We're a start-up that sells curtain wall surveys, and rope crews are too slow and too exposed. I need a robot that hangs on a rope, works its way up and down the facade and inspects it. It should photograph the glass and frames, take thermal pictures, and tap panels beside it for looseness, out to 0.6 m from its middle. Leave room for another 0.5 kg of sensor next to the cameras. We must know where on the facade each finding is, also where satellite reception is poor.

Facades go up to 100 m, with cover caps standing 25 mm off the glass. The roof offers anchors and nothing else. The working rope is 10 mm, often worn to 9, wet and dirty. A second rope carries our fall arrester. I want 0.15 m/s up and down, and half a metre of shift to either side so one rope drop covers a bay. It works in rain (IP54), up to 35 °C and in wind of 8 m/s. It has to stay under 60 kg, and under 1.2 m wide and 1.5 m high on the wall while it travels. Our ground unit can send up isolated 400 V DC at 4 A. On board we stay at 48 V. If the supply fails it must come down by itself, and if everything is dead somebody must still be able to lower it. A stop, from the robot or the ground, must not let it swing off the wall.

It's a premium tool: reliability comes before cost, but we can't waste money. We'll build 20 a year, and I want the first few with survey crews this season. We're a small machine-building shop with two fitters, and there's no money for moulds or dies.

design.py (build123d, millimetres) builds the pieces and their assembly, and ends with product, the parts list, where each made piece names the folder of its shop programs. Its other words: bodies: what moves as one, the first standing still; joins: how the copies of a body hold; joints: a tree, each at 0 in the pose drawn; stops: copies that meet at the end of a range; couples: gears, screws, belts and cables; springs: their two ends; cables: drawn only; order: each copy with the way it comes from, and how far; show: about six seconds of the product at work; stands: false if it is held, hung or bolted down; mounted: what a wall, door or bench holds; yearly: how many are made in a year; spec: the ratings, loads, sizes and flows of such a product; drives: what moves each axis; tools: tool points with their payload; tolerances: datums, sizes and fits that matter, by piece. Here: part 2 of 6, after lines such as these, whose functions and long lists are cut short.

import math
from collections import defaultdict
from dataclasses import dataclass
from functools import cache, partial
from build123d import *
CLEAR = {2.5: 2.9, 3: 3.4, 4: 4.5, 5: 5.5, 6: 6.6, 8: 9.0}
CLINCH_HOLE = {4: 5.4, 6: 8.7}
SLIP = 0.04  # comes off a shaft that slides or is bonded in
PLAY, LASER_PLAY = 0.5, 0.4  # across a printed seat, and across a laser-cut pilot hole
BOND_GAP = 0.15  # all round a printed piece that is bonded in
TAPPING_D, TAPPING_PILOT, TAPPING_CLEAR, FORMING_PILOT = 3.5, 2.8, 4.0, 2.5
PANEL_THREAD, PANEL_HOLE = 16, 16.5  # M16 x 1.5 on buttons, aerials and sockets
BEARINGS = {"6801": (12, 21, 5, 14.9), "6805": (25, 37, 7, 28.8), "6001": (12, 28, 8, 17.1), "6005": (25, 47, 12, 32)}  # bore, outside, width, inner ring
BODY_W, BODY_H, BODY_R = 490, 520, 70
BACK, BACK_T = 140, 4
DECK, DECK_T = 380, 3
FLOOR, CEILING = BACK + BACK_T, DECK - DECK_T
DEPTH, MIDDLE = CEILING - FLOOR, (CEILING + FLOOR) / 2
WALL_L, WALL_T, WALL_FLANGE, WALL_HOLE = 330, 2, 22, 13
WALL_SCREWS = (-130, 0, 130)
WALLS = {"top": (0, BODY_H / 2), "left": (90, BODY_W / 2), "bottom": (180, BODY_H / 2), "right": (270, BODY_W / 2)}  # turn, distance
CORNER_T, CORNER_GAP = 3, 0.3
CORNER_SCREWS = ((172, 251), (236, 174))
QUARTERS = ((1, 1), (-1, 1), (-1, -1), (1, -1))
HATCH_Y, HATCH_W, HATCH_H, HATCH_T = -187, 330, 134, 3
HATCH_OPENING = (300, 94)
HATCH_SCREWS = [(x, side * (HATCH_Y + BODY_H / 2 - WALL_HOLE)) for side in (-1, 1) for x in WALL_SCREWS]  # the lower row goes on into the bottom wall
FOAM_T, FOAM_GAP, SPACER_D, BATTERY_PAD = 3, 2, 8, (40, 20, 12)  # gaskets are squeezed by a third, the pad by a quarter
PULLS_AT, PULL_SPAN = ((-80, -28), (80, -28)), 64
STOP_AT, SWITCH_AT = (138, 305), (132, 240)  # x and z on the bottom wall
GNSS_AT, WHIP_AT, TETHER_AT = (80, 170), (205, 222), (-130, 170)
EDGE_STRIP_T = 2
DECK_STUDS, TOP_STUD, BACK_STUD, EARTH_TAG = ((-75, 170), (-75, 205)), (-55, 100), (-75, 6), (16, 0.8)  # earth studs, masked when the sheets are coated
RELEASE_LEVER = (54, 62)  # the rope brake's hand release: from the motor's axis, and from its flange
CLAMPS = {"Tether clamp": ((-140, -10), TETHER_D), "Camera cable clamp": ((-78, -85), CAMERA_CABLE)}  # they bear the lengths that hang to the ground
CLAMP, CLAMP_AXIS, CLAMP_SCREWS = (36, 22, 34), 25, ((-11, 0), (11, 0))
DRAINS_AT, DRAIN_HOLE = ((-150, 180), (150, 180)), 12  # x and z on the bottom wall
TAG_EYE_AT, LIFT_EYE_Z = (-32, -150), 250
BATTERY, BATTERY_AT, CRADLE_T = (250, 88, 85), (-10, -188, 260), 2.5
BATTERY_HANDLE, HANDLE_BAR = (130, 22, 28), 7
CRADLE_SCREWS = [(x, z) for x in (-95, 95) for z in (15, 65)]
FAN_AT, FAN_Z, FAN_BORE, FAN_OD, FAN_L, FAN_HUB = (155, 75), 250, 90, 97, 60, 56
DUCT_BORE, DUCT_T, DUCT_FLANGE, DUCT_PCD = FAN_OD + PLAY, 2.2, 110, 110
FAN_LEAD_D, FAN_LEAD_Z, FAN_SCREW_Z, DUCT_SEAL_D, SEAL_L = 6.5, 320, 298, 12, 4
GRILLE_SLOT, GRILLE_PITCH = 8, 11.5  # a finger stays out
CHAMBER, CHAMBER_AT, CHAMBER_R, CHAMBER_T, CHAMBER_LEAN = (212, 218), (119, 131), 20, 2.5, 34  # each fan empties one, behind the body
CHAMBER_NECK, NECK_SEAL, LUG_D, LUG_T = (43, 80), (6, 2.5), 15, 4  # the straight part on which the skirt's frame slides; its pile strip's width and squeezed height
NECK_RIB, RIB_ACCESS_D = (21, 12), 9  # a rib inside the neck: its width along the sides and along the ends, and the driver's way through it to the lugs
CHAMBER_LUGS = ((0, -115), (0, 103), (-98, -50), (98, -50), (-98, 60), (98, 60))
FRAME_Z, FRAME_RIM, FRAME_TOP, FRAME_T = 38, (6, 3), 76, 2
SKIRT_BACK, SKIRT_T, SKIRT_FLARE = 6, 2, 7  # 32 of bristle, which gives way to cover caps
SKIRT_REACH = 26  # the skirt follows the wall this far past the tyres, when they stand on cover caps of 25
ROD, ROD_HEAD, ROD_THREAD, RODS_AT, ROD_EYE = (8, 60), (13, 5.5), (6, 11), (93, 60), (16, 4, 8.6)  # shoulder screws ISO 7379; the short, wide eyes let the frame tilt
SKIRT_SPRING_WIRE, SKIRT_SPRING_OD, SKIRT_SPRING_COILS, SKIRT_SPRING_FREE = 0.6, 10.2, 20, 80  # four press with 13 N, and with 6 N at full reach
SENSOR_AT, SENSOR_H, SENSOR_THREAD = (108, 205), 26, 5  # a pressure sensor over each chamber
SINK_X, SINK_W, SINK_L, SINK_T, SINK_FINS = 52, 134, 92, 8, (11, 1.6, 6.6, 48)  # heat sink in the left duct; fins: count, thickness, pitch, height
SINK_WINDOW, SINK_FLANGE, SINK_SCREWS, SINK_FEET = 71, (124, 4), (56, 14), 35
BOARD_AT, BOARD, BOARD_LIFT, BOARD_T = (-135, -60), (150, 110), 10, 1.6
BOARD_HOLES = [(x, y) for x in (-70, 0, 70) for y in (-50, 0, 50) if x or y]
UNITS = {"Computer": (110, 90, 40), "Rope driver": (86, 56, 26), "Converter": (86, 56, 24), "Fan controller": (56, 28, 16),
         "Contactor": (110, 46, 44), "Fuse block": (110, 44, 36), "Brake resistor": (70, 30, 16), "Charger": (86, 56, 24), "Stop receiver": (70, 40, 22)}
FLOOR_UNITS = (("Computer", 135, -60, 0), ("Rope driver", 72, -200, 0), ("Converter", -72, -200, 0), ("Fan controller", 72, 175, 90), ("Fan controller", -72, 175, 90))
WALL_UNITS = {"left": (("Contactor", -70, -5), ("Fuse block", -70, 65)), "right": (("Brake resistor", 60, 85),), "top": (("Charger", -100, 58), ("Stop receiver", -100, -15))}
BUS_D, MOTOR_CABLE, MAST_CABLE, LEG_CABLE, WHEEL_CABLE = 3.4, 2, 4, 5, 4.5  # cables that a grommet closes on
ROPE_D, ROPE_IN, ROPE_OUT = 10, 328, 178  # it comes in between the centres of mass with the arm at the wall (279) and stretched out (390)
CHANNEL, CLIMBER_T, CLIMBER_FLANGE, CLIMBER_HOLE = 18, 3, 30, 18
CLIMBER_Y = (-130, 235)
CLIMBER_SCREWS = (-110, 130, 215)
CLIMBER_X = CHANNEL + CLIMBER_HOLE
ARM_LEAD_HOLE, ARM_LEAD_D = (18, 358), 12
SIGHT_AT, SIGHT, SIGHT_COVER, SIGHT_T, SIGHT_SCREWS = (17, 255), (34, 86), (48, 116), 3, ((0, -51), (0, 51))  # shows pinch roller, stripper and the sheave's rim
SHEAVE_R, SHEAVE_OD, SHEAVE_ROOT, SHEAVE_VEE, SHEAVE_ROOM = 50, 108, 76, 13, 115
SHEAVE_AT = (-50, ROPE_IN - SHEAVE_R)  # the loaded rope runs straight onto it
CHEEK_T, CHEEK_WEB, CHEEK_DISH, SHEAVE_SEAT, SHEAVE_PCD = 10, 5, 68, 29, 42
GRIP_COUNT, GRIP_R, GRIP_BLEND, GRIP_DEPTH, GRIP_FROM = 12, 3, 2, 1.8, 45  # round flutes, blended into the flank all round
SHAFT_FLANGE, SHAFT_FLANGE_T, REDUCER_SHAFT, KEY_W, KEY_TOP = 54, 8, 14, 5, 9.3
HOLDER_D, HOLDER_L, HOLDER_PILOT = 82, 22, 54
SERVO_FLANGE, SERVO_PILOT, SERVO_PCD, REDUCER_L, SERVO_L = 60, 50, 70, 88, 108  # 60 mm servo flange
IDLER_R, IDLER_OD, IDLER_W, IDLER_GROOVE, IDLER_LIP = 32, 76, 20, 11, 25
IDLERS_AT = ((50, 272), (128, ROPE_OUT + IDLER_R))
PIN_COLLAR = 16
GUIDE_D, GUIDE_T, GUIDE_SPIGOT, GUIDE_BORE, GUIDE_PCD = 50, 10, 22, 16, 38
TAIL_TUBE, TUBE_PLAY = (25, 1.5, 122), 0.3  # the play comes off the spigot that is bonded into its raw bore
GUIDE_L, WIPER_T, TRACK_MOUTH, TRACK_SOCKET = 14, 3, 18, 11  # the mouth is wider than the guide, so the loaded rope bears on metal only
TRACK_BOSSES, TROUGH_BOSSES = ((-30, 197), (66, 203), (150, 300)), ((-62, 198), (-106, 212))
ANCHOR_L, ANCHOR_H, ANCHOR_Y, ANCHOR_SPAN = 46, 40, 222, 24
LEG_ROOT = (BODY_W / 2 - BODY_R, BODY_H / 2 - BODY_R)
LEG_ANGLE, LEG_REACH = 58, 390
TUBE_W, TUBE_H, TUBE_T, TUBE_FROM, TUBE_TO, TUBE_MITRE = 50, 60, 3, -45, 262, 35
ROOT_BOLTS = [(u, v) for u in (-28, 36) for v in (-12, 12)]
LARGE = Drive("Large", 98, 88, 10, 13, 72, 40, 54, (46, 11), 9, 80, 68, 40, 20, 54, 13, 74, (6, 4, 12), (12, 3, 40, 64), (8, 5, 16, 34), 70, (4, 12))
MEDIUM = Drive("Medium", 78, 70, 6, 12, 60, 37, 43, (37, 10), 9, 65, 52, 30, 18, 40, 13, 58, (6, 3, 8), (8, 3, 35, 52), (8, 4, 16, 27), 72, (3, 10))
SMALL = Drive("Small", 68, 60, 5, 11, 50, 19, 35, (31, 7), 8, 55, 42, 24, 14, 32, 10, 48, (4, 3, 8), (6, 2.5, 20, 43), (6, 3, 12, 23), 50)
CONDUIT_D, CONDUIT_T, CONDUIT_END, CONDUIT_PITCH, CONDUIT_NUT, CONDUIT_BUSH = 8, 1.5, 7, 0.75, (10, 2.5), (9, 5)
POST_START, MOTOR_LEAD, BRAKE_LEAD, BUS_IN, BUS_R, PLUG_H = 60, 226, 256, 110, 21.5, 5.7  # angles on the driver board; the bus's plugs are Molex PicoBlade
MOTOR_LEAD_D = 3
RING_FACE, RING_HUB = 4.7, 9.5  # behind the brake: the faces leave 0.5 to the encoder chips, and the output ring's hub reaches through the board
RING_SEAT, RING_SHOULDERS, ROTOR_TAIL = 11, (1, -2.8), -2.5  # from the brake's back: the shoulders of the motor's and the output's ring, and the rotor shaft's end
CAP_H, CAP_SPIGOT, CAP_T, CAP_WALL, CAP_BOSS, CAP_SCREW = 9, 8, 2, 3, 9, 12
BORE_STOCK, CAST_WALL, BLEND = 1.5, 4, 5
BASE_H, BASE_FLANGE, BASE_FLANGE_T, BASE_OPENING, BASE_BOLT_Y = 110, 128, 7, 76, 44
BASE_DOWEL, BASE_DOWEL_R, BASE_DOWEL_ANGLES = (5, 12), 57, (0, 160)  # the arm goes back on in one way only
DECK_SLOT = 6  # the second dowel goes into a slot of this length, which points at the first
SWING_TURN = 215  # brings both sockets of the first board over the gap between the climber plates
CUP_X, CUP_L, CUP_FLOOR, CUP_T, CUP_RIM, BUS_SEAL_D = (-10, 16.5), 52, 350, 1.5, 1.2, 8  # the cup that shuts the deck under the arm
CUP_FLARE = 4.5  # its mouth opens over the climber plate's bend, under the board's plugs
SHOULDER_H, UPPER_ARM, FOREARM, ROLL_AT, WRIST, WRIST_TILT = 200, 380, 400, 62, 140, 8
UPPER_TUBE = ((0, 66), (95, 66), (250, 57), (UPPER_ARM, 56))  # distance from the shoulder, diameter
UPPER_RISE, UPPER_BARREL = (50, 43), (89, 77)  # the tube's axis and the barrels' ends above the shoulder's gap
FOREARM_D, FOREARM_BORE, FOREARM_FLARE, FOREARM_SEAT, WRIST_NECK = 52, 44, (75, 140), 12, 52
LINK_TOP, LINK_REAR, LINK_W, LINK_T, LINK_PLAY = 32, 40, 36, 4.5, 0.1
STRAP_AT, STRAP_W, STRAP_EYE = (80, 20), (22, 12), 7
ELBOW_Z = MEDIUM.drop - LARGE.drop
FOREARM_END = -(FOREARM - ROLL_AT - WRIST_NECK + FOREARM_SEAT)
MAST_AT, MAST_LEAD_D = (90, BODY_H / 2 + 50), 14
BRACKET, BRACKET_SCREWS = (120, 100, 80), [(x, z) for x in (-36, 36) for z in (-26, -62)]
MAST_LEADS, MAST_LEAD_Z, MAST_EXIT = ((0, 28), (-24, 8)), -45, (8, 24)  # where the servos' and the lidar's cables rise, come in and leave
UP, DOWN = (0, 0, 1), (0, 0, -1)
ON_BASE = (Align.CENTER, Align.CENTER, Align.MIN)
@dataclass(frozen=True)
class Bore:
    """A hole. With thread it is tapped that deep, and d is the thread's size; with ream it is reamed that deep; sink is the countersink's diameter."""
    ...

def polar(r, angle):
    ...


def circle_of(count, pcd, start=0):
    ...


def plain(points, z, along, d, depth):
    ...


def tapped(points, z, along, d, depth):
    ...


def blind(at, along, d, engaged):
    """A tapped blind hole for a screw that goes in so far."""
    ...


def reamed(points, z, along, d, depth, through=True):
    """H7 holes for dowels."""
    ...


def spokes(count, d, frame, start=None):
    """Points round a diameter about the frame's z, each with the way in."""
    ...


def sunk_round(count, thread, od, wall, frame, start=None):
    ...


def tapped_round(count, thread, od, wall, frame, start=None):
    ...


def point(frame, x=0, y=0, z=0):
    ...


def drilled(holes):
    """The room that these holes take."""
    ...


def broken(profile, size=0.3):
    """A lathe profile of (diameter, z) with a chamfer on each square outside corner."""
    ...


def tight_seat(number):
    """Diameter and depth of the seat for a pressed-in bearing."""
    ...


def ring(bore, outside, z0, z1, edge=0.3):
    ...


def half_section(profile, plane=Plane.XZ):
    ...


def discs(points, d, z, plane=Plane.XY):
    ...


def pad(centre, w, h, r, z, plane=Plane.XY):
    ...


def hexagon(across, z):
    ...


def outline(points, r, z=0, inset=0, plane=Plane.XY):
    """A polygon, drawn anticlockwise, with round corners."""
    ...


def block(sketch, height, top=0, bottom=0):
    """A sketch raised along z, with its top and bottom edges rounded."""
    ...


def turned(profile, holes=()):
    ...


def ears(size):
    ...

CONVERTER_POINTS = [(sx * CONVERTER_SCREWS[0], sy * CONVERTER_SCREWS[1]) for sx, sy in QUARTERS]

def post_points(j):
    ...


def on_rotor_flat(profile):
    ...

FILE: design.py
def make_brake(j):
    """Coil, springs and armature; it holds when the power is off."""
    with BuildPart() as brake:
        revolve(half_section([(j.brake_d - 5, j.plate_end), (j.rear_d, j.plate_end), (j.rear_d, j.plate_end - 2), (j.brake_d, j.plate_end - 2), (j.brake_d, j.brake_end),
                              (16, j.brake_end), (16, j.plate_end - 4.5), (j.brake_d - 5, j.plate_end - 4.5)]), Axis.Z)
        extrude(discs([polar(j.lead_r - 1, BRAKE_LEAD)], 5, j.plate_end - 2), -4)
        extrude(discs(post_points(j), CLEAR[2.5], j.plate_end), -2, mode=Mode.SUBTRACT)
        extrude(discs([polar(j.lead_r, MOTOR_LEAD)], MOTOR_LEAD_D, j.plate_end), -2, mode=Mode.SUBTRACT)
    return brake.part


def make_brake_disc(j):
    """It floats on the shaft's flat, between the flat's end and the encoder ring."""
    front, rear = j.plate_end - 0.1, j.brake_end + RING_SHOULDERS[0] + 0.1
    return on_rotor_flat([(0, front), (15.5, front), (15.5, front - 0.4), (j.brake_d - 6, front - 0.4), (j.brake_d - 6, front - 4.2), (15.5, front - 4.2), (15.5, rear), (0, rear)])


def make_motor_encoder_ring():
    stop = RING_SHOULDERS[0]
    return turned([(RING_SEAT, stop), (15, stop), (15, -0.5), (30, -0.5), (30, -RING_FACE), (22, -RING_FACE), (22, ROTOR_TAIL), (RING_SEAT, ROTOR_TAIL)])


def make_output_encoder_ring():
    stop = RING_SHOULDERS[1]
    return turned([(CONDUIT_END, stop), (20, stop), (20, -RING_FACE), (9, -RING_FACE), (9, -RING_HUB), (CONDUIT_END, -RING_HUB)])


# ---------------------------------------------------------------- arm links

def base_profile():
    top, foot = BASE_H - LARGE.face, BASE_FLANGE_T
    return broken([(LARGE.seat, 0), (BASE_FLANGE, 0), (BASE_FLANGE, foot), (LARGE.od + 3, foot), (LARGE.od, foot + 1.5), (LARGE.od, top), (LARGE.seat, top)], 0.6)


BASE_BOLTS = [(sx * CLIMBER_X, sy * BASE_BOLT_Y) for sx, sy in QUARTERS]
BASE_PINS = [polar(BASE_DOWEL_R, angle) for angle in BASE_DOWEL_ANGLES]


def link_screw_holes(j, frame):
    return sunk_round(*j.radial[:2], j.od, (j.od - j.seat) / 2, frame)


def cap_screw_holes(j, frame, start):
    return sunk_round(3, 3, j.od, (j.od - j.seat) / 2, frame, start)


def base_holes():
    return (plain(BASE_BOLTS, 0, UP, CLEAR[6], BASE_FLANGE_T) + reamed(BASE_PINS, 0, UP, BASE_DOWEL[0], BASE_FLANGE_T)
            + link_screw_holes(LARGE, Pos(0, 0, BASE_H - LARGE.screw_z) * Rot(0, 0, 90 + SWING_TURN)))


def make_arm_base():
    with BuildPart() as base:
        revolve(half_section(base_profile()), Axis.Z)
        add(drilled(base_holes()), mode=Mode.SUBTRACT)
    return base.part


CUP_LEAD = Pos(CUP_X[0] - SEAL_L, *ARM_LEAD_HOLE) * Rot(0, -90, 0)  # on the boss of the bus cable's seal, looking out


def make_swing_cup():
    """Bonded into the deck's opening, it keeps the rope channel's water and grit from the first joint, and holds the loop of its cable."""
    spigot, tray, boss = BASE_OPENING - 2 * BOND_GAP, CEILING + 0.3, Plane(CUP_LEAD)
    centre, width = (sum(CUP_X) / 2, 0), CUP_X[1] - CUP_X[0]
    mouth = lambda t: [pad((centre[0] + rise / 2, 0), width - 2 * t + rise, CUP_L - 2 * t, 3 - t, tray - CUP_FLARE + rise) for rise in (0, CUP_FLARE + t)]
    with BuildPart() as cup:
        revolve(half_section([(0, tray), (spigot, tray), (spigot, DECK), (LARGE.seat - 1, DECK), (LARGE.seat - 1, DECK + CUP_RIM), (spigot - 2 * CUP_T, DECK + CUP_RIM),
                              (spigot - 2 * CUP_T, tray + CUP_T), (0, tray + CUP_T)]), Axis.Z)
        extrude(pad(centre, width, CUP_L, 3, CUP_FLOOR), tray - CUP_FLOOR)
        loft(mouth(0), ruled=True)
        extrude(discs([(0, 0)], BUS_SEAL_D + 4, 0, boss), -SEAL_L - CUP_T)
        extrude(pad(centre, width - 2 * CUP_T, CUP_L - 2 * CUP_T, 3 - CUP_T, CUP_FLOOR + CUP_T), DECK - CUP_FLOOR, mode=Mode.SUBTRACT)
        loft(mouth(CUP_T), ruled=True, mode=Mode.SUBTRACT)
        for d, depth in ((BUS_SEAL_D, SEAL_L), (BUS_D + 1, SEAL_L + CUP_T)):
            extrude(discs([(0, 0)], d, 0, boss), -depth, mode=Mode.SUBTRACT)
    return cup.part


def flared(stations, plane):
    """Half of a round body along the plane's y through (distance, diameter), with a smooth flare between unequal stations."""
    with BuildSketch(plane) as section:
        with BuildLine():
            corners = [(d / 2, s) for s, d in stations]
            for a, b in zip(corners, corners[1:]):
                Line(a, b) if a[0] == b[0] else Spline(a, b, tangents=((0, 1), (0, 1)))
            Polyline(corners[-1], (0, corners[-1][1]), (0, corners[0][1]), corners[0])
        make_face()
    return section.sketch


def cast_body(barrels, stations, frame, blend):
    """Upright barrels (x, diameter, from, to) and a round limb along the frame's z, blended where they meet."""
    with BuildPart() as body:
        revolve(flared(stations, Plane(frame * Rot(90, 0, 0))), Axis(frame))
        for x, d, z0, z1 in barrels:
            extrude(discs([(x, 0)], d, z0), z1 - z0)
            if blend:
                fillet([e for e in body.edges(Select.NEW) if e.geom_type not in (GeomType.LINE, GeomType.CIRCLE)], blend)
    return body.part


def neck_frame(t):
    return Pos(0, 0, -t.joint.drop) * Rot(0, 90, 0)


def neck_stations(t, less=0, more=0):
    flare = [(t.joint.od / 2 + 7, t.root_d - less), (t.length - t.grip - 1, t.end_d - less)] if t.root_d != t.end_d else []
    return [(0, t.root_d - less), *flare, (t.length + more, t.end_d - less)]


@cache
def tee_skin(t):
    j = t.joint
    return cast_body([(0, j.od, j.barrel_end, -j.face)], neck_stations(t), neck_frame(t), BLEND)


@cache
def tee_core(t, prints=1):
    j = t.joint
    return cast_body([(0, j.seat - 2 * BORE_STOCK, j.barrel_end - prints, -j.face + prints)], neck_stations(t, t.end_d - t.seat + 2 * BORE_STOCK, prints), neck_frame(t), 0)


def tee_seats(t):
    """Bored seats: the frame on the mouth, looking out; the outside, the bore and its depth."""
    j = t.joint
    return [(Pos(0, 0, -j.face), j.od, j.seat, j.grip + 1), (Pos(0, 0, j.barrel_end) * Rot(180, 0, 0), j.od, j.seat, CAP_SPIGOT + 1),
            (neck_frame(t) * Pos(0, 0, t.length), t.end_d, t.seat, t.grip + 1)]


def seat_rooms(seats):
    return [turned([(0, 1), (d + 3, 1), (d, -0.5), (d, -depth), (0, -depth)]).moved(frame) for frame, _, d, depth in seats]


def neck_screw_frame(t):
    return neck_frame(t) * Pos(0, 0, t.length - t.grip / 2)


def tee_holes(t):
    j = t.joint
    return (link_screw_holes(j, Pos(0, 0, -j.screw_z)) + cap_screw_holes(j, Pos(0, 0, j.barrel_end + CAP_SPIGOT / 2), 60)
            + sunk_round(*t.radial[:2], t.end_d, (t.end_d - t.seat) / 2, neck_screw_frame(t)))


def make_tee(t):
    with BuildPart() as housing:
        add(tee_skin(t))
        add(tee_core(t), mode=Mode.SUBTRACT)
        add(seat_rooms(tee_seats(t)), mode=Mode.SUBTRACT)
        add(drilled(tee_holes(t)), mode=Mode.SUBTRACT)
    return housing.part


UPPER_ENDS = ((0, LARGE, LARGE.face, UPPER_BARREL[0]), (-UPPER_ARM, MEDIUM, ELBOW_Z + MEDIUM.face, UPPER_BARREL[1]))  # x, joint, mouth, cap end
UPPER_FRAME = Pos(0, 0, UPPER_RISE[0]) * Rot(0, -90 - math.degrees(math.atan2(UPPER_RISE[0] - UPPER_RISE[1], UPPER_ARM)), 0)


def upper_stations(less=0):
    return [(s, d - less) for s, d in UPPER_TUBE]


@cache
def upper_arm_skin():
    return cast_body([(x, j.od, z0, z1) for x, j, z0, z1 in UPPER_ENDS], upper_stations(), UPPER_FRAME, BLEND)


@cache
def upper_arm_core(prints=1):
    return cast_body([(x, j.seat - 2 * BORE_STOCK, z0 - prints, z1 + prints) for x, j, z0, z1 in UPPER_ENDS], upper_stations(2 * CAST_WALL), UPPER_FRAME, 0)


def upper_arm_seats():
    return ([(Pos(x, 0, z0) * Rot(180, 0, 0), j.od, j.seat, j.grip + 1) for x, j, z0, _ in UPPER_ENDS]
            + [(Pos(x, 0, z1), j.od, j.seat, CAP_SPIGOT + 1) for x, j, _, z1 in UPPER_ENDS])


def upper_arm_holes():
    return [h for x, j, z0, z1 in UPPER_ENDS
            for h in link_screw_holes(j, Pos(x, 0, z0 + j.grip / 2)) + cap_screw_holes(j, Pos(x, 0, z1 - CAP_SPIGOT / 2), 60 if x else 0)]


def make_upper_arm():
    with BuildPart() as arm:
        add(upper_arm_skin())
        add(upper_arm_core(), mode=Mode.SUBTRACT)
        add(seat_rooms(upper_arm_seats()), mode=Mode.SUBTRACT)
        add(drilled(upper_arm_holes()), mode=Mode.SUBTRACT)
    return arm.part


def cap_holes(j):
    return [Bore(*spoke, FORMING_PILOT, CAP_BOSS + 0.5) for spoke in spokes(3, j.seat - PLAY, Pos(0, 0, -CAP_SPIGOT / 2), 0)]


def make_cap(j):
    spigot = j.seat - PLAY
    with BuildPart() as cap:
        add(block(discs([(0, 0)], j.od, 0), CAP_H, 7))
        revolve(half_section([(0, 0), (spigot, 0), (spigot, 0.8 - CAP_SPIGOT), (spigot - 1.6, -CAP_SPIGOT), (0, -CAP_SPIGOT)]), Axis.Z)
        add(block(discs([(0, 0)], spigot - 2 * CAP_WALL, -CAP_SPIGOT), CAP_SPIGOT + CAP_H - CAP_T, 2), mode=Mode.SUBTRACT)
        with Locations((0, 0, -CAP_SPIGOT)), PolarLocations((spigot - CAP_BOSS) / 2 - 1, 3):
            Box(CAP_BOSS - 2, 8, CAP_SPIGOT + CAP_H - CAP_T, align=ON_BASE)
        revolve(half_section(ring(j.od - 19, j.od - 17, CAP_H - 0.5, CAP_H, 0)), Axis.Z, mode=Mode.SUBTRACT)
        add(drilled(cap_holes(j)), mode=Mode.SUBTRACT)
    return cap.part


def forearm_profile():
    """The roll joint's motor lies in the wide end."""
    j, (wide, slim), tip = SMALL, FOREARM_FLARE, FOREARM_D - SLIP
    room = j.board_back - 4
    return broken([(j.seat, -j.face), (j.od, -j.face), (j.od, -wide), (FOREARM_D + 3, -slim), (FOREARM_D + 1.5, FOREARM_END + FOREARM_SEAT), (tip, FOREARM_END + FOREARM_SEAT),
                   (tip, FOREARM_END), (FOREARM_BORE, FOREARM_END), (FOREARM_BORE, room - 30), (j.seat, room)])


def forearm_holes():
    return (link_screw_holes(SMALL, Pos(0, 0, -SMALL.screw_z))
            + tapped_round(*SMALL.radial[:2], FOREARM_D, (FOREARM_D - FOREARM_BORE) / 2, Pos(0, 0, FOREARM_END + FOREARM_SEAT / 2)))


def make_forearm():
    with BuildPart() as forearm:
        revolve(half_section(forearm_profile()), Axis.Z)
        add(drilled(forearm_holes()), mode=Mode.SUBTRACT)
    return forearm.part


HEAD_JOINT = Pos(-WRIST, 0, -SMALL.drop) * Rot(0, -90, 0)  # in the wrist link


def wrist_bridge(inset):
    j = SMALL
    side = [(-8, j.face), (-8, LINK_TOP - 1), (-48, LINK_TOP - 1), (-104, -j.drop + 20), (-104, -j.drop), (-LINK_REAR - 1, -j.drop), (-LINK_REAR - 1, j.face)]
    with BuildPart() as bridge:
        extrude(outline(side, 9, inset=inset, plane=Plane.XZ), LINK_W / 2 - inset, both=True)
        fillet([e for face in bridge.faces().filter_by(Axis.Y) for e in face.edges()], 8 - inset)
    return bridge.part


def wrist_link_holes():
    return link_screw_holes(SMALL, Pos(0, 0, SMALL.screw_z)) + link_screw_holes(SMALL, HEAD_JOINT * Pos(0, 0, -SMALL.screw_z))


def make_wrist_link():
    """Reaches round from the tilt joint's flange and holds the last joint in line with the forearm."""
    j, rear = SMALL, LINK_REAR - WRIST
    with BuildPart() as link:
        add(block(discs([(0, 0)], j.od, j.face), LINK_TOP - j.face, 10))
        add(block(discs([(0, 0)], j.od, rear), -j.face - rear, bottom=8).moved(HEAD_JOINT))
        add(wrist_bridge(0))
        add(wrist_bridge(LINK_T), mode=Mode.SUBTRACT)
        add(block(discs([(0, 0)], j.seat + LINK_PLAY, j.face), LINK_TOP - j.face - 4, 6), mode=Mode.SUBTRACT)
        add(block(discs([(0, 0)], j.seat + LINK_PLAY, rear + 4), -j.face - rear - 4, bottom=4).moved(HEAD_JOINT), mode=Mode.SUBTRACT)
        add(drilled(wrist_link_holes()), mode=Mode.SUBTRACT)
    return link.part


def strap_eye(d):
    return d / 2 + 2 + STRAP_EYE / 2


def make_strap(d, width):
    """Hook-and-loop strap with an eye on +x for the head's outside cable."""
    with BuildPart() as strap:
        with BuildSketch():
            Circle(d / 2 + 2)
            with Locations((strap_eye(d), 0)):
                Circle(STRAP_EYE / 2 + 2)
                Circle(STRAP_EYE / 2, mode=Mode.SUBTRACT)
            Circle(d / 2, mode=Mode.SUBTRACT)
        extrude(amount=width / 2, both=True)
    return strap.part


# ---------------------------------------------------------------- body

def quartered(points):
    return [(sx * x, sy * y) for sx, sy in QUARTERS for x, y in points]


def leg_frame(sx, sy):
    return Pos(sx * LEG_ROOT[0], sy * LEG_ROOT[1]) * Rot(0, 0, sy * (LEG_ANGLE if sx > 0 else 180 - LEG_ANGLE))


def wall_frame(name):
    """On the middle of a wall's outer face, with z looking into the body and y out from the facade."""
    turn, distance = WALLS[name]
    return Rot(0, 0, turn) * Pos(0, distance, MIDDLE) * Rot(90, 0, 0)


def climber_frame(side):
    return Rot(0, 0, 90 * side) * Pos(0, -CHANNEL, MIDDLE) * Rot(90, 0, 0)


def flat(frame, points):
    return [tuple(point(frame, x, y)[:2]) for x, y in points]


WALL_POINTS = [tuple(point(wall_frame(name), x, 0, WALL_HOLE)[:2]) for name in WALLS for x in WALL_SCREWS]
CLIMBER_POINTS = [(side * CLIMBER_X, y) for side in (1, -1) for y in CLIMBER_SCREWS]
FANS = [(side * FAN_AT[0], FAN_AT[1]) for side in (1, -1)]
CHAMBERS = [Pos(side * CHAMBER_AT[0], CHAMBER_AT[1]) for side in (1, -1)]
EDGE_STRIP_Y, EDGE_STRIP_POINTS = BODY_H / 2 - WALL_HOLE, [(x, 0) for x in WALL_SCREWS]
CLAMP_POINTS = [p for spot, _ in CLAMPS.values() for p in flat(Pos(*spot), CLAMP_SCREWS)]
DUCT_FEET = {False: circle_of(3, DUCT_PCD, 90), True: circle_of(3, DUCT_PCD, 90)[:2]}  # the heat sink stands in place of the cooler duct's third foot
SINK_POINTS = [(SINK_X + SINK_T / 2, side * SINK_FEET) for side in (1, -1)]
SENSORS = [(side * SENSOR_AT[0], SENSOR_AT[1]) for side in (1, -1)]
HATCH_NUTS = [(x, HATCH_Y + y) for x, y in HATCH_SCREWS if y > 0]
PILLAR_POINTS = flat(Pos(*BOARD_AT), BOARD_HOLES)
PULL_POINTS = [(x + side * PULL_SPAN / 2, y) for x, y in PULLS_AT for side in (-1, 1)]


def cut_sheet(blank, holes):
    """A flat blank less its holes, which are (points, diameter)."""
    with BuildSketch() as sheet:
        add(blank)
        for points, d in holes:
            with Locations(*points):
                Circle(d / 2, mode=Mode.SUBTRACT)
    return sheet.sketch


def body_blank():
    """The body's outline with a grille over each fan."""
    rows = round(FAN_BORE / 2 / GRILLE_PITCH)
    with BuildSketch() as blank:
        RectangleRounded(BODY_W, BODY_H, BODY_R)
        for row in range(-rows, rows):
            y = (row + 0.5) * GRILLE_PITCH
            with Locations(*[(x0, y0 + y) for x0, y0 in FANS]):
                SlotOverall(round(2 * math.sqrt((FAN_BORE / 2 + 1) ** 2 - y * y)), GRILLE_SLOT, mode=Mode.SUBTRACT)
    return blank.sketch


def back_plate_flat():
    roots = [p for quarter in QUARTERS for p in flat(leg_frame(*quarter), ROOT_BOLTS)]
    feet = [p for fan in FANS for p in flat(Pos(*fan), DUCT_FEET[fan[0] < 0])]
    return cut_sheet(body_blank(), [(WALL_POINTS + CLIMBER_POINTS + flat(Pos(*FANS[1]), SINK_POINTS), CLEAR[4]), (quartered(CORNER_SCREWS) + feet, TAPPING_CLEAR),
                                    (roots, CLINCH_HOLE[6]), ([TAG_EYE_AT], CLEAR[8]), ([BACK_STUD], 4)])


def back_plate_holes():
    unit_points = [p for name, x, y, turn in FLOOR_UNITS for p in flat(Pos(x, y) * Rot(0, 0, turn), ears(UNITS[name]))]
    lugs = [p for frame in CHAMBERS for p in flat(frame, CHAMBER_LUGS)]
    return tapped(unit_points + lugs, BACK_T, DOWN, 4, BACK_T) + tapped(PILLAR_POINTS, BACK_T, DOWN, 3, BACK_T) + tapped(SENSORS, BACK_T, DOWN, SENSOR_THREAD, BACK_T)


def make_back_plate():
    with BuildPart() as plate:
        extrude(back_plate_flat(), BACK_T)
        add(drilled(back_plate_holes()), mode=Mode.SUBTRACT)
    return plate.part


def deck_flat():
    with BuildSketch() as blank:
        add(body_blank())
        with Locations((0, HATCH_Y)):
            RectangleRounded(*HATCH_OPENING, 5, mode=Mode.SUBTRACT)
    return cut_sheet(blank.sketch, [(WALL_POINTS + CLIMBER_POINTS, CLEAR[4]), (quartered(CORNER_SCREWS), TAPPING_CLEAR), (BASE_BOLTS, CLEAR[6]), ([(0, 0)], BASE_OPENING),
                                    (HATCH_NUTS + CLAMP_POINTS, CLINCH_HOLE[4]), ([GNSS_AT, WHIP_AT, TETHER_AT], PANEL_HOLE), (DECK_STUDS, 4)])


def deck_holes():
    return reamed(BASE_PINS[:1], DECK_T, DOWN, BASE_DOWEL[0], DECK_T)


def deck_slot():
    (x0, y0), (x1, y1) = BASE_PINS
    with BuildSketch() as slot:
        with Locations((x1, y1)):
            SlotOverall(DECK_SLOT, BASE_DOWEL[0] + SLIP, rotation=math.degrees(math.atan2(y1 - y0, x1 - x0)))
    return slot.sketch


def make_deck():
    with BuildPart() as deck:
        extrude(deck_flat(), DECK_T)
        add(drilled(deck_holes()), mode=Mode.SUBTRACT)
        extrude(deck_slot(), DECK_T, mode=Mode.SUBTRACT)
    return deck.part


def edge_strip_flat():
    return cut_sheet(pad((0, 0), WALL_L, 2 * WALL_HOLE, 3, 0), [(EDGE_STRIP_POINTS, CLEAR[4])])


def make_edge_strip():
    with BuildPart() as strip:
        extrude(edge_strip_flat(), EDGE_STRIP_T)
    return strip.part


def hatch_flat():
    return cut_sheet(pad((0, 0), HATCH_W, HATCH_H, 12, 0), [(HATCH_SCREWS + PULL_POINTS, CLEAR[4])])


def make_hatch():
    with BuildPart() as hatch:
        extrude(hatch_flat(), HATCH_T)
    return hatch.part


def hatch_gasket_flat():
    with BuildSketch() as blank:
        RectangleRounded(HATCH_W - 2, HATCH_H - 2, 11)
        RectangleRounded(*HATCH_OPENING, 5, mode=Mode.SUBTRACT)
    return cut_sheet(blank.sketch, [(HATCH_SCREWS, SPACER_D)])


def make_hatch_gasket():
    with BuildPart() as gasket:
        extrude(hatch_gasket_flat(), FOAM_T)
    return gasket.part


def make_battery_pad():
    """As it lies squeezed between the hatch and the battery's handle."""
    return block(pad((0, 0), *BATTERY_PAD[:2], 4, 0), DECK + FOAM_GAP - BATTERY_AT[2] - BATTERY[2] - BATTERY_HANDLE[2] + 0.3)


@dataclass(frozen=True)
class Channel:
    """A sheet bent to a U as deep as the body: web holes are (points, diameter), flange holes (x, side, diameter), windows (centre, width, height, radius)."""
    ends: tuple
    t: float
    flange: float
    hole_height: float
    web_holes: list
    flange_holes: list
    windows: tuple = ()


def guide_holes(z):
    return [([(0, z - MIDDLE)], GUIDE_SPIGOT + LASER_PLAY), (flat(Pos(0, z - MIDDLE), circle_of(3, GUIDE_PCD, 90)), CLEAR[4])]


MAST_POINTS = [(MAST_AT[0] + x, DECK + z - MIDDLE) for x, z in BRACKET_SCREWS]
CRADLE_POINTS = [(-BATTERY_AT[0] - x, BATTERY_AT[2] + z - MIDDLE) for x, z in CRADLE_SCREWS]
BUTTON_POINTS = [(-x, z - MIDDLE) for x, z in (STOP_AT, SWITCH_AT)]
DRAIN_POINTS = [(-x, z - MIDDLE) for x, z in DRAINS_AT]
MAST_LEAD_POINTS = [(MAST_AT[0] + x, DECK + MAST_LEAD_Z - MIDDLE) for x, _ in MAST_LEADS]
RELEASE_POINT = (-SHEAVE_AT[0] - RELEASE_LEVER[0], SHEAVE_AT[1] - MIDDLE)
ANCHOR_POINTS = [(ANCHOR_Y, LIFT_EYE_Z + side * ANCHOR_SPAN / 2) for side in (1, -1)]


def wall_channel(name):
    holes = {"top": guide_holes(ROPE_IN) + [([(0, LIFT_EYE_Z - MIDDLE)], CLEAR[8]), (MAST_POINTS, TAPPING_CLEAR), (MAST_LEAD_POINTS, MAST_LEAD_D), ([TOP_STUD], 4)],
             "right": [([RELEASE_POINT], PANEL_HOLE)],
             "bottom": guide_holes(ROPE_OUT) + [(CRADLE_POINTS, TAPPING_CLEAR), (BUTTON_POINTS, PANEL_HOLE), (DRAIN_POINTS, DRAIN_HOLE)]}.get(name, [])
    holes += [(flat(Pos(x, y), ears(UNITS[unit])), CLEAR[4]) for unit, x, y in WALL_UNITS.get(name, ())]
    return Channel((-WALL_L / 2, WALL_L / 2), WALL_T, WALL_FLANGE, WALL_HOLE, holes, [(x, side, CLINCH_HOLE[4]) for x in WALL_SCREWS for side in (1, -1)])


def climber_channel(side):
    on_web = lambda y, z: (side * y, z - MIDDLE)
    sheave = on_web(*SHEAVE_AT)
    holes = [([sheave], HOLDER_PILOT + LASER_PLAY), (flat(Pos(*sheave), circle_of(4, SERVO_PCD, 45)), CLEAR[5]), ([on_web(*at) for at in (*IDLERS_AT, *ANCHOR_POINTS)], CLEAR[6]),
             ([on_web(*at) for at in TRACK_BOSSES + TROUGH_BOSSES], TAPPING_CLEAR)]
    holes += [([on_web(*ARM_LEAD_HOLE)], ARM_LEAD_D), (flat(Pos(*on_web(*SIGHT_AT)), SIGHT_SCREWS), CLINCH_HOLE[4])] * (side < 0)
    nuts = [(side * y, edge, CLINCH_HOLE[4]) for y in CLIMBER_SCREWS for edge in (1, -1)] + [(y, 1, CLINCH_HOLE[6]) for y in (-BASE_BOLT_Y, BASE_BOLT_Y)]
    return Channel(tuple(sorted(side * y for y in CLIMBER_Y)), CLIMBER_T, CLIMBER_FLANGE, CLIMBER_HOLE, holes, nuts, ((on_web(*SIGHT_AT), *SIGHT, 8),) * (side < 0))


def bent_channel(c):
    with BuildPart() as channel:
        with BuildSketch(Plane.YZ.offset(c.ends[0])):
            with Locations((0, c.flange)):
                RectangleRounded(DEPTH, 2 * c.flange, 2 * c.t)
                RectangleRounded(DEPTH - 2 * c.t, 2 * (c.flange - c.t), c.t, mode=Mode.SUBTRACT)
                Rectangle(DEPTH, c.flange, align=(Align.CENTER, Align.MIN), mode=Mode.SUBTRACT)
        extrude(amount=c.ends[1] - c.ends[0])
        for points, d in c.web_holes:
            extrude(discs(points, d, 0), c.t, mode=Mode.SUBTRACT)
        for window in c.windows:
            extrude(pad(*window, 0), c.t, mode=Mode.SUBTRACT)
        add(drilled([Bore((x, side * DEPTH / 2, c.hole_height), (0, -side, 0), d, c.t) for x, side, d in c.flange_holes]), mode=Mode.SUBTRACT)
    return channel.part


def make_wall(name):
    return bent_channel(wall_channel(name))


def make_climber_plate(side):
    return bent_channel(climber_channel(side))

def sight_cover_flat():
    return cut_sheet(pad((0, 0), *SIGHT_COVER, 6, 0), [(SIGHT_SCREWS, CLEAR[4])])


def make_sight_cover():
    """With the left wall off, the grip is checked through it; without it, the climber can be rinsed and cleared."""
    with BuildPart() as cover:
        extrude(sight_cover_flat(), SIGHT_T)
    return cover.part


def make_corner(hand):
    start = WALL_L / 2 + CORNER_GAP
    with BuildPart() as corner:
        with BuildSketch(Plane.XY.offset(FLOOR)):
            RectangleRounded(BODY_W, BODY_H, BODY_R)
            offset(amount=-CORNER_T, mode=Mode.SUBTRACT)
            with Locations((start, start)):
                Rectangle(BODY_W, BODY_H, align=Align.MIN, mode=Mode.INTERSECT)
        extrude(amount=DEPTH)
        for z, reach in ((FLOOR, 1), (CEILING, -1)):
            extrude(discs(CORNER_SCREWS, 13, z), 18 * reach)
            extrude(discs(CORNER_SCREWS, TAPPING_PILOT, z), 15 * reach, mode=Mode.SUBTRACT)
        with Locations(leg_frame(1, 1) * Pos(BODY_R, 0, FLOOR)):
            Box(60, TUBE_W + 0.6, TUBE_H + 0.3, align=ON_BASE, mode=Mode.SUBTRACT)
        if hand < 0:
            mirror(about=Plane.YZ, mode=Mode.REPLACE)
    return corner.part


def make_battery_cradle():
    length, width, height = BATTERY[0] + 1, BATTERY[1] + 1, BATTERY[2] - 3
    reach = BODY_H / 2 - WALL_T + BATTERY_AT[1]
    with BuildPart() as cradle:
        extrude(pad((0, 0), length + 2 * CRADLE_T, width + 2 * CRADLE_T, 8, -CRADLE_T), height + CRADLE_T)
        extrude(discs(CRADLE_SCREWS, 14, reach, Plane.XZ), width / 2 - reach)
        extrude(pad((0, 0), length, width, 6, 0), height, mode=Mode.SUBTRACT)
        extrude(discs(CRADLE_SCREWS, TAPPING_PILOT, reach, Plane.XZ), -16, mode=Mode.SUBTRACT)
        extrude(pad((0, 0), length - 70, width - 40, 10, 0), -CRADLE_T, mode=Mode.SUBTRACT)
    return cradle.part


DUCT_LEAD = Pos(0, DUCT_BORE / 2 + DUCT_T + SEAL_L, FAN_LEAD_Z) * Rot(-90, 0, 0)  # on the boss of the lead's seal, looking out


SINK_FACE = Pos(SINK_X + SINK_T, 0, FLOOR + SINK_L / 2) * Location(Plane.YZ)  # on the heat sink's dry side, from the duct's axis
SINK_BOLTS = [(sx * SINK_SCREWS[0], sy * SINK_SCREWS[1]) for sx, sy in QUARTERS]


def sink_outline():
    count, t, pitch, high = SINK_FINS
    fins = [(SINK_X - rise, (k - (count - 1) / 2) * pitch + side * t / 2) for k in range(count) for rise, side in ((0, -1), (high, -1), (high, 1), (0, 1))]
    return [(SINK_X + SINK_T, -SINK_W / 2), (SINK_X + SINK_T, SINK_W / 2), (SINK_X, SINK_W / 2), *fins[::-1], (SINK_X, -SINK_W / 2)]


def sink_holes():
    through = [Bore(tuple(point(SINK_FACE, *p)), (-1, 0, 0), 4, SINK_T, SINK_T) for p in CONVERTER_POINTS + SINK_BOLTS]
    return through + [blind((*p, FLOOR), UP, 4, 8) for p in SINK_POINTS]


def make_heat_sink():
    """Its fins stand in the left fan's stream of 13 m/s: 0.08 m2 at 55 W/m2K give 0.3 K/W. The tether converter, bedded on it in thermal paste, loses 105 W at most,
    so its base stays under 75 C on a day of 35. That loss comes from feeding the fans, so it ends when their air does."""
    with BuildPart() as sink:
        with BuildSketch(Plane.XY.offset(FLOOR)):
            Polygon(*sink_outline(), align=None)
        extrude(amount=SINK_L)
        add(drilled(sink_holes()), mode=Mode.SUBTRACT)
    return sink.part


def make_fan_duct(cooler):
    """The cooler duct has a flanged window for the heat sink, whose roof leads the air back to the fan."""
    outside, top, boss = DUCT_BORE + 2 * DUCT_T, CEILING - FOAM_GAP, Plane(DUCT_LEAD)
    eave, ridge, (flange, flange_t), face = FLOOR + SINK_L, (FAN_HUB / 2, FAN_Z - 3), SINK_FLANGE, Plane(SINK_FACE)
    with BuildPart() as duct:
        extrude(discs(DUCT_FEET[cooler], 11, FLOOR), 16)
        extrude(discs([(0, 0)], outside, FLOOR), top - FLOOR)
        extrude(discs([(0, 0)], DUCT_FLANGE, top), -3)
        extrude(discs([(0, 0)], DUCT_SEAL_D + 6, 0, boss), -2 * SEAL_L)
        if cooler:
            with BuildSketch(Plane.XZ):
                Polygon((0, FLOOR), (SINK_X, FLOOR), (SINK_X, eave), (SINK_X + SINK_T, eave), (SINK_X + SINK_T, eave + 3), (ridge[0], ridge[1] + 4), (0, ridge[1] + 4), align=None)
            extrude(amount=SINK_WINDOW / 2 + 3, both=True)
            extrude(pad((0, 0), flange, SINK_L, 0, -SINK_T, face), -flange_t)
            extrude(discs(SINK_BOLTS, CLEAR[4], -SINK_T, face), -flange_t, mode=Mode.SUBTRACT)
            with BuildSketch(Plane.XZ):
                Polygon((0, FLOOR), (SINK_X, FLOOR), (SINK_X, eave), ridge, (0, ridge[1]), align=None)
            extrude(amount=SINK_WINDOW / 2, both=True, mode=Mode.SUBTRACT)
        revolve(half_section([(0, FLOOR), (DUCT_BORE, FLOOR), (DUCT_BORE, FAN_Z - 20), (FAN_BORE, FAN_Z - 3), (FAN_BORE, FAN_Z), (DUCT_BORE, FAN_Z), (DUCT_BORE, top - 1),
                              (DUCT_BORE + 2, top + 1), (0, top + 1)]), Axis.Z, mode=Mode.SUBTRACT)
        extrude(discs(DUCT_FEET[cooler], TAPPING_PILOT, FLOOR), 14, mode=Mode.SUBTRACT)
        for d, depth in ((DUCT_SEAL_D, SEAL_L), (FAN_LEAD_D + 1, 2 * SEAL_L)):
            extrude(discs([(0, 0)], d, 0, boss), -depth, mode=Mode.SUBTRACT)
        add(drilled([Bore(*spoke, CLEAR[3], DUCT_T + 1) for spoke in spokes(3, outside, Pos(0, 0, FAN_SCREW_Z), 90)]), mode=Mode.SUBTRACT)
    return duct.part


def duct_gasket_flat():
    return cut_sheet(discs([(0, 0)], DUCT_FLANGE, 0), [([(0, 0)], DUCT_BORE + 1)])


def make_duct_gasket():
    with BuildPart() as gasket:
        extrude(duct_gasket_flat(), FOAM_T)
    return gasket.part


def fan_holes():
    return tapped_round(3, 3, FAN_OD, (FAN_OD - FAN_BORE) / 2, Pos(0, 0, FAN_SCREW_Z - FAN_Z), 90)


def make_fan():
    with BuildPart() as fan:
        revolve(half_section(ring(FAN_BORE, FAN_OD, 0, FAN_L)), Axis.Z)
        revolve(half_section([(6.1, 26), (FAN_HUB, 26), (FAN_HUB, 78), (14, 100), (0, 102), (0, 50), (6.1, 50)]), Axis.Z)
        with Locations(Pos(0, 0, 45) * Rot(0, 0, 30)), PolarLocations(32, 3):
            Box(28, 2, 24)
        add(drilled(fan_holes()), mode=Mode.SUBTRACT)
    return fan.part


def make_impeller():
    with BuildPart() as impeller:
        with Locations((0, 0, 15)), PolarLocations(30, 9):
            Box(27, 1.4, 20, rotation=(40, 0, 0))
        revolve(half_section([(0, -6), (30, -2), (FAN_HUB, 6), (FAN_HUB, 25), (6, 25), (6, 49), (0, 49)]), Axis.Z)
    return impeller.part


def chamber_mouth(z, grow=0):
    return pad((0, CHAMBER_LEAN), CHAMBER[0] + 2 * grow, CHAMBER[1] + 2 * grow, CHAMBER_R + grow, z)


ROD_POINTS = [(sx * RODS_AT[0], CHAMBER_LEAN + sy * RODS_AT[1]) for sx, sy in QUARTERS]
ROD_SEAT = FRAME_Z + FRAME_RIM[1]
EYE_Z = ROD_SEAT + ROD[1] - SKIRT_REACH - ROD_EYE[1]
SKIRT_SPRING_L, SKIRT_TRAVEL = EYE_Z - ROD_SEAT, (ROD_SEAT - CHAMBER_NECK[0], SKIRT_REACH)


def mouth_ring(z, inner, outer):
    with BuildSketch(Plane.XY.offset(z)) as band:
        add(chamber_mouth(0, outer))
        add(chamber_mouth(0, inner), mode=Mode.SUBTRACT)
    return band.sketch


def rod_lugs(z, hole):
    """An eye for each guide rod, reaching in from the side walls."""
    with BuildSketch(Plane.XY.offset(z)) as lugs:
        with Locations(*[(math.copysign(CHAMBER[0] / 2, x), y) for x, y in ROD_POINTS]):
            SlotCenterToCenter(CHAMBER[0] - 2 * RODS_AT[0], ROD_EYE[0])
        add(chamber_mouth(0, -CHAMBER_T / 2), mode=Mode.INTERSECT)
        with Locations(*ROD_POINTS):
            Circle(hole / 2, mode=Mode.SUBTRACT)
    return lugs.sketch


def neck_rib():
    """Holds the neck out against the suction, so that its pile strip stays shut, and carries the guide rods' eyes."""
    with BuildSketch(Plane.XY.offset(EYE_Z)) as rib:
        add(chamber_mouth(0, -CHAMBER_T / 2))
        add(pad((0, CHAMBER_LEAN), CHAMBER[0] - 2 * NECK_RIB[0], CHAMBER[1] - 2 * NECK_RIB[1], CHAMBER_R, 0), mode=Mode.SUBTRACT)
        for points, d in ((ROD_POINTS, ROD_EYE[2]), (CHAMBER_LUGS, RIB_ACCESS_D)):
            add(discs(points, d, 0), mode=Mode.SUBTRACT)
    return rib.sketch


def make_suction_chamber():
    """At 100 l/s, a mean gap of 2.7 under the skirt, the grilles take 0.8 of the fan's 3 kPa; 2.1 kPa in both chambers (0.096 m2), less the skirts' springs, press the
    wheels on with 175 N. Arm at the wall (26 N m), 35 N stay on the lower wheels; stretched out (33 N m), 84 N on the upper ones."""
    (low, high), slant = CHAMBER_NECK, Vector(0, -CHAMBER_LEAN, BACK - CHAMBER_NECK[1])
    with BuildPart() as chamber:
        extrude(mouth_ring(high, -CHAMBER_T, 0), slant.length, dir=slant.normalized())
        extrude(mouth_ring(low, -CHAMBER_T, 0), high - low)
        extrude(neck_rib(), ROD_EYE[1])
        extrude(discs(CHAMBER_LUGS, LUG_D, BACK), -LUG_T)
        extrude(discs(CHAMBER_LUGS, CLEAR[4], BACK), -LUG_T, mode=Mode.SUBTRACT)
    return chamber.part


def make_neck_seal():
    """As it lies squeezed between the chamber's neck and the skirt's frame."""
    with BuildPart() as seal:
        extrude(mouth_ring(CHAMBER_NECK[0], 0, NECK_SEAL[1]), NECK_SEAL[0])
    return seal.part


def make_skirt_frame():
    """It floats on the chamber's neck. Springs and the suction keep its brush on the wall when the wheels ride up."""
    wide, thick = FRAME_RIM
    with BuildPart() as frame:
        extrude(mouth_ring(FRAME_Z, -CHAMBER_T, wide), thick)
        extrude(mouth_ring(FRAME_Z, NECK_SEAL[1], NECK_SEAL[1] + FRAME_T), FRAME_TOP - FRAME_Z)
        extrude(rod_lugs(FRAME_Z, ROD_THREAD[0] + 0.2), thick)
        loft([chamber_mouth(FRAME_TOP - 2, NECK_SEAL[1]), chamber_mouth(FRAME_TOP, NECK_SEAL[1] + 1)], ruled=True, mode=Mode.SUBTRACT)
    return frame.part


def make_guide_rod():
    (d, length), (head, head_h), (thread, thread_l) = ROD, ROD_HEAD, ROD_THREAD
    with BuildPart() as screw:
        revolve(half_section(broken([(0, -thread_l), (thread, -thread_l), (thread, 0), (d, 0), (d, length), (head, length), (head, length + head_h), (0, length + head_h)], 0.2)), Axis.Z)
        extrude(hexagon(4, length + head_h), -3, mode=Mode.SUBTRACT)
    return screw.part


def make_skirt_spring():
    with BuildPart() as spring:
        revolve(half_section(ring(SKIRT_SPRING_OD - 2 * SKIRT_SPRING_WIRE, SKIRT_SPRING_OD, 0, SKIRT_SPRING_L, 0)), Axis.Z)
    return spring.part


def make_skirt():
    root, inner = FRAME_Z - SKIRT_BACK, (FRAME_RIM[0] - SKIRT_T) / 2
    with BuildPart() as skirt:
        for grow, mode in ((inner + SKIRT_T, Mode.ADD), (inner, Mode.SUBTRACT)):
            loft([chamber_mouth(0, grow + SKIRT_FLARE), chamber_mouth(root, grow)], ruled=True, mode=mode)
        extrude(mouth_ring(root, 0, FRAME_RIM[0]), SKIRT_BACK)
    return skirt.part


def make_main_board():
    with BuildPart() as board:
        extrude(cut_sheet(pad((0, 0), *BOARD, 0, 0), [(BOARD_HOLES, 3.2)]), BOARD_T)
    return board.part



def vee(r):
    """Half the width of the sheave's groove at this radius; the rope wedges at SHEAVE_R."""
    return round(ROPE_D / 2 / math.cos(math.radians(SHEAVE_VEE)) + (r - SHEAVE_R) * math.tan(math.radians(SHEAVE_VEE)) + 0.02, 2)


def cheek_profile():
    return broken([(SHEAVE_SEAT, 0), (SHEAVE_ROOT, 0), (SHEAVE_ROOT, vee(SHEAVE_ROOT / 2)), (SHEAVE_OD, vee(SHEAVE_OD / 2)), (SHEAVE_OD, CHEEK_T), (CHEEK_DISH, CHEEK_T),
                   (CHEEK_DISH, CHEEK_WEB), (SHEAVE_SEAT, CHEEK_WEB)])


def cheek_holes():
    return plain(circle_of(6, SHEAVE_PCD), 0, UP, CLEAR[5], CHEEK_WEB)


GRIP_FRAME = Pos(GRIP_FROM, 0, vee(GRIP_FROM) - 0.03) * Rot(0, -SHEAVE_VEE, 0)  # at a flute's inner end, with x up the flank and z into the metal
GRIP_SWEEP = math.degrees(math.acos(1 - GRIP_DEPTH / (GRIP_R + GRIP_BLEND)))  # of the flute's arc, and of its blend
GRIP_HALF, GRIP_L = polar(GRIP_R + GRIP_BLEND, GRIP_SWEEP)[1], SHEAVE_OD / 2 - GRIP_FROM + GRIP_R


def grip_flute():
    steep, across = polar(GRIP_R, GRIP_SWEEP)
    turning = (across, GRIP_DEPTH - GRIP_R + steep)
    with BuildPart() as flute:
        with BuildSketch(Plane.YZ) as half:
            with BuildLine():
                TangentArc((0, GRIP_DEPTH), turning, tangent=(1, 0))
                TangentArc((GRIP_HALF, 0), turning, tangent=(-1, 0))
                Polyline((GRIP_HALF, 0), (GRIP_HALF, -1), (0, -1), (0, GRIP_DEPTH))
            make_face()
        extrude(half.sketch, GRIP_L, dir=(1, 0, 0))
        mirror(about=Plane.XZ)
        revolve(half.sketch, Axis.Z, 180)
    return flute.part.moved(GRIP_FRAME)


def make_sheave_cheek():
    flute = grip_flute()
    with BuildPart() as cheek:
        revolve(half_section(cheek_profile()), Axis.Z)
        with PolarLocations(0, GRIP_COUNT):  # the flutes leave rounded ribs, which grip the rope without cutting its sheath
            add(flute, mode=Mode.SUBTRACT)
        add(drilled(cheek_holes()), mode=Mode.SUBTRACT)
    return cheek.part


SHEAVE_BEARING_X = CHANNEL + CLIMBER_T


def sheave_shaft_profile():
    journal, _, width, _ = BEARINGS["6005"]
    near, far, seat, flange, bore = SHEAVE_BEARING_X, SHEAVE_BEARING_X + width, SHEAVE_SEAT - SLIP, CHEEK_WEB + SHAFT_FLANGE_T, REDUCER_SHAFT + SLIP
    return broken([(bore, -far), (journal, -far), (journal, -near), (seat, -near), (seat, CHEEK_WEB), (SHAFT_FLANGE, CHEEK_WEB), (SHAFT_FLANGE, flange), (seat, flange),
                   (seat, near), (journal, near), (journal, far), (bore, far)], 0.5)


def sheave_shaft_holes():
    return tapped(circle_of(6, SHEAVE_PCD), CHEEK_WEB + SHAFT_FLANGE_T, DOWN, 5, SHAFT_FLANGE_T)


def make_sheave_shaft():
    with BuildPart() as shaft:
        revolve(half_section(sheave_shaft_profile()), Axis.Z)
        extrude(pad((KEY_TOP / 2, 0), KEY_TOP, KEY_W, 0, 0), 40, both=True, mode=Mode.SUBTRACT)  # keyway for DIN 6885 5 x 5
        add(drilled(sheave_shaft_holes()), mode=Mode.SUBTRACT)
    return shaft.part


def bearing_holder_profile():
    _, race, width, _ = BEARINGS["6005"]
    recess = SERVO_PILOT + SLIP
    return broken([(race, -CLIMBER_T), (HOLDER_PILOT, -CLIMBER_T), (HOLDER_PILOT, 0), (HOLDER_D, 0), (HOLDER_D, HOLDER_L), (recess, HOLDER_L), (recess, HOLDER_L - 4),
                   (race - 5, HOLDER_L - 4), (race - 5, width), (race, width)], 0.5)


def bearing_holder_holes():
    return plain(circle_of(4, SERVO_PCD, 45), HOLDER_L, DOWN, CLEAR[5], HOLDER_L)


def make_bearing_holder():
    with BuildPart() as holder:
        revolve(half_section(bearing_holder_profile()), Axis.Z)
        add(drilled(bearing_holder_holes()), mode=Mode.SUBTRACT)
    return holder.part


def make_rope_reducer():
    bolts = circle_of(4, SERVO_PCD, 45)
    with BuildPart() as case:
        extrude(pad((0, 0), SERVO_FLANGE, SERVO_FLANGE, 4, 0), 14)
        extrude(pad((0, 0), SERVO_FLANGE, SERVO_FLANGE, 4, REDUCER_L), -20)
        revolve(half_section(ring(0, SERVO_FLANGE - 1, 0, REDUCER_L, 0)), Axis.Z)
        extrude(discs([(0, 0)], SERVO_PILOT, 0), -3)
        revolve(half_section([(0, -3), (17.2, -3), (17.2, 10), (46, 10), (46, 56), (26, 56), (26, REDUCER_L - 4), (SERVO_PILOT + SLIP, REDUCER_L - 4), (SERVO_PILOT + SLIP, REDUCER_L),
                              (0, REDUCER_L)]), Axis.Z, mode=Mode.SUBTRACT)
        extrude(discs(bolts, 5, 0), 13, mode=Mode.SUBTRACT)
        extrude(discs(bolts, 5, REDUCER_L), -13, mode=Mode.SUBTRACT)
    return case.part


def make_rope_reducer_output():
    with BuildPart() as output:
        revolve(half_section([(0, -33), (REDUCER_SHAFT - 1, -33), (REDUCER_SHAFT, -32.5), (REDUCER_SHAFT, -4), (17, -4), (17, 10.2), (45.6, 10.2), (45.6, 40), (0, 40)]), Axis.Z)
        extrude(pad((4.5, 0), 9, KEY_W - SLIP, 0, -31), 20)
    return output.part


def make_rope_reducer_input():
    top, bore = REDUCER_L - 6, REDUCER_SHAFT + SLIP
    with BuildPart() as hub:
        revolve(half_section([(0, 40.5), (45.6, 40.5), (45.6, 55.8), (25.6, 55.8), (25.6, top), (bore, top), (bore, 57), (0, 57)]), Axis.Z)
        extrude(pad((KEY_TOP / 2, 0), KEY_TOP, KEY_W, 0, 57), top - 57, mode=Mode.SUBTRACT)
    return hub.part


def make_rope_motor():
    bolts = circle_of(4, SERVO_PCD, 45)
    with BuildPart() as motor:
        extrude(pad((0, 0), SERVO_FLANGE, SERVO_FLANGE, 4, 0), SERVO_L)
        extrude(discs(bolts, 15, 7), SERVO_L, mode=Mode.SUBTRACT)
        extrude(discs([(0, 0)], SERVO_PILOT, 0), -3)
        extrude(discs(bolts, CLEAR[5], 0), 7, mode=Mode.SUBTRACT)
        revolve(half_section([(0, -3), (14.2, -3), (14.2, 12), (30, 12), (30, 52), (14.2, 52), (14.2, 80), (0, 80)]), Axis.Z, mode=Mode.SUBTRACT)
        for z in (20, 70):  # power and encoder sockets
            extrude(pad((0, -SERVO_FLANGE / 2 - 4), 22, 8, 0, z), 18)
        reach, height = RELEASE_LEVER
        extrude(pad((0, SERVO_FLANGE / 2 + 3), 20, 6, 0, height - 6), 12)  # the release lever in its bearing block
        extrude(pad((0, (SERVO_FLANGE / 2 + reach + 5) / 2), 10, reach + 5 - SERVO_FLANGE / 2, 2, height), -3)
    return motor.part


def make_rope_motor_rotor():
    with BuildPart() as rotor:
        revolve(half_section([(0, -30), (REDUCER_SHAFT, -30), (REDUCER_SHAFT, 12.5), (29.4, 12.5), (29.4, 51.5), (REDUCER_SHAFT, 51.5), (REDUCER_SHAFT, 79), (0, 79)]), Axis.Z)
        extrude(pad((4.5, 0), 9, KEY_W - SLIP, 0, -28), 20)
    return rotor.part


def idler_profile():
    race, width = tight_seat("6001")
    side, land = IDLER_W / 2, IDLER_W / 2 - width
    return broken([(race, -side), (IDLER_OD, -side), (IDLER_OD, side), (race, side), (race, land), (IDLER_LIP, land), (IDLER_LIP, -land), (race, -land)], 0.5)


GROOVE_R = IDLER_R + (IDLER_GROOVE - ROPE_D) / 2


def make_idler():
    with BuildPart() as idler:
        revolve(half_section(idler_profile()), Axis.Z)
        with BuildSketch(Plane.XZ):
            with Locations((GROOVE_R + 10, 0)):
                SlotCenterToCenter(20, IDLER_GROOVE)
        revolve(axis=Axis.Z, mode=Mode.SUBTRACT)
    return idler.part


def idler_pin_profile():
    journal = BEARINGS["6001"][0]
    return broken([(0, -CHANNEL), (journal, -CHANNEL), (journal, IDLER_W / 2), (PIN_COLLAR, IDLER_W / 2), (PIN_COLLAR, CHANNEL), (0, CHANNEL)], 0.5)


def idler_pin_holes():
    return [blind((0, 0, side * CHANNEL), (0, 0, -side), 6, 9) for side in (1, -1)]


def make_idler_pin():
    with BuildPart() as pin:
        revolve(half_section(idler_pin_profile()), Axis.Z)
        add(drilled(idler_pin_holes()), mode=Mode.SUBTRACT)
    return pin.part


def idler_spacer_profile():
    return ring(BEARINGS["6001"][0] + 0.2, PIN_COLLAR, -CHANNEL, -IDLER_W / 2)


def make_idler_spacer():
    with BuildPart() as spacer:
        revolve(half_section(idler_spacer_profile()), Axis.Z)
    return spacer.part


def rope_guide_profile():
    pilot, spigot = GUIDE_SPIGOT - SLIP, GUIDE_SPIGOT - TUBE_PLAY
    return broken([(GUIDE_BORE, -GUIDE_L), (spigot, -GUIDE_L), (spigot, -WALL_T), (pilot, 0.5 - WALL_T), (pilot, 0), (GUIDE_D, 0), (GUIDE_D, GUIDE_T),
                   (GUIDE_BORE + 10, GUIDE_T), (GUIDE_BORE + 3, GUIDE_T - 3), (GUIDE_BORE, GUIDE_T - 8)], 0.8)


def rope_guide_holes():
    return tapped(circle_of(3, GUIDE_PCD, 270), GUIDE_T, DOWN, 4, GUIDE_T)


def make_rope_guide():
    with BuildPart() as guide:
        revolve(half_section(rope_guide_profile()), Axis.Z)
        add(drilled(rope_guide_holes()), mode=Mode.SUBTRACT)
    return guide.part


def make_tail_tube():
    """Leads the rope, and the water that the trough catches, out past the electrics."""
    d, wall, length = TAIL_TUBE
    with BuildPart() as tube:
        extrude(discs([(0, 0)], d, 0), length)
        extrude(discs([(0, 0)], d - 2 * wall, 0), length, mode=Mode.SUBTRACT)
    return tube.part


def anchor_holes():
    """The safety line's eye, and the screws from both climber plates."""
    return ([blind((0, BODY_H / 2 - WALL_T, LIFT_EYE_Z), (0, -1, 0), 8, 11)]
            + [blind((side * CHANNEL, *at), (-side, 0, 0), 6, 9) for side in (1, -1) for at in ANCHOR_POINTS])


def make_anchor_block():
    with BuildPart() as anchor:
        extrude(pad((0, LIFT_EYE_Z), 2 * CHANNEL, ANCHOR_H, 0, WALL_T - BODY_H / 2, Plane.XZ), ANCHOR_L)
        add(drilled(anchor_holes()), mode=Mode.SUBTRACT)
    return anchor.part


# What follows lies in the rope's plane: x up the wall, y out from it. A rope's end that is pushed in at the top finds its own way through.
# Each wheel is its centre, its radius and the way the rope turns round it; the first and the last stand for the guides.
WIPER_Y = BODY_H / 2 - GUIDE_L - WIPER_T
ROPE_WHEELS = (((WIPER_Y, ROPE_IN), 0, 1), (SHEAVE_AT, SHEAVE_R, 1), (IDLERS_AT[0], IDLER_R, -1), (IDLERS_AT[1], IDLER_R, -1), ((-BODY_H / 2, ROPE_OUT), 0, -1))
ROPE_HEADINGS = [math.degrees(math.atan2(b[1] - a[1], b[0] - a[0]) - math.asin((sb * rb - sa * ra) / math.dist(a, b))) for (a, ra, sa), (b, rb, sb) in zip(ROPE_WHEELS, ROPE_WHEELS[1:])]


def on_wheel(wheel, heading):
    """Where the rope lies on a wheel when it heads this way."""
    centre, r, sense = wheel
    return tuple(c + v for c, v in zip(centre, polar(r, heading - 90 * sense)))
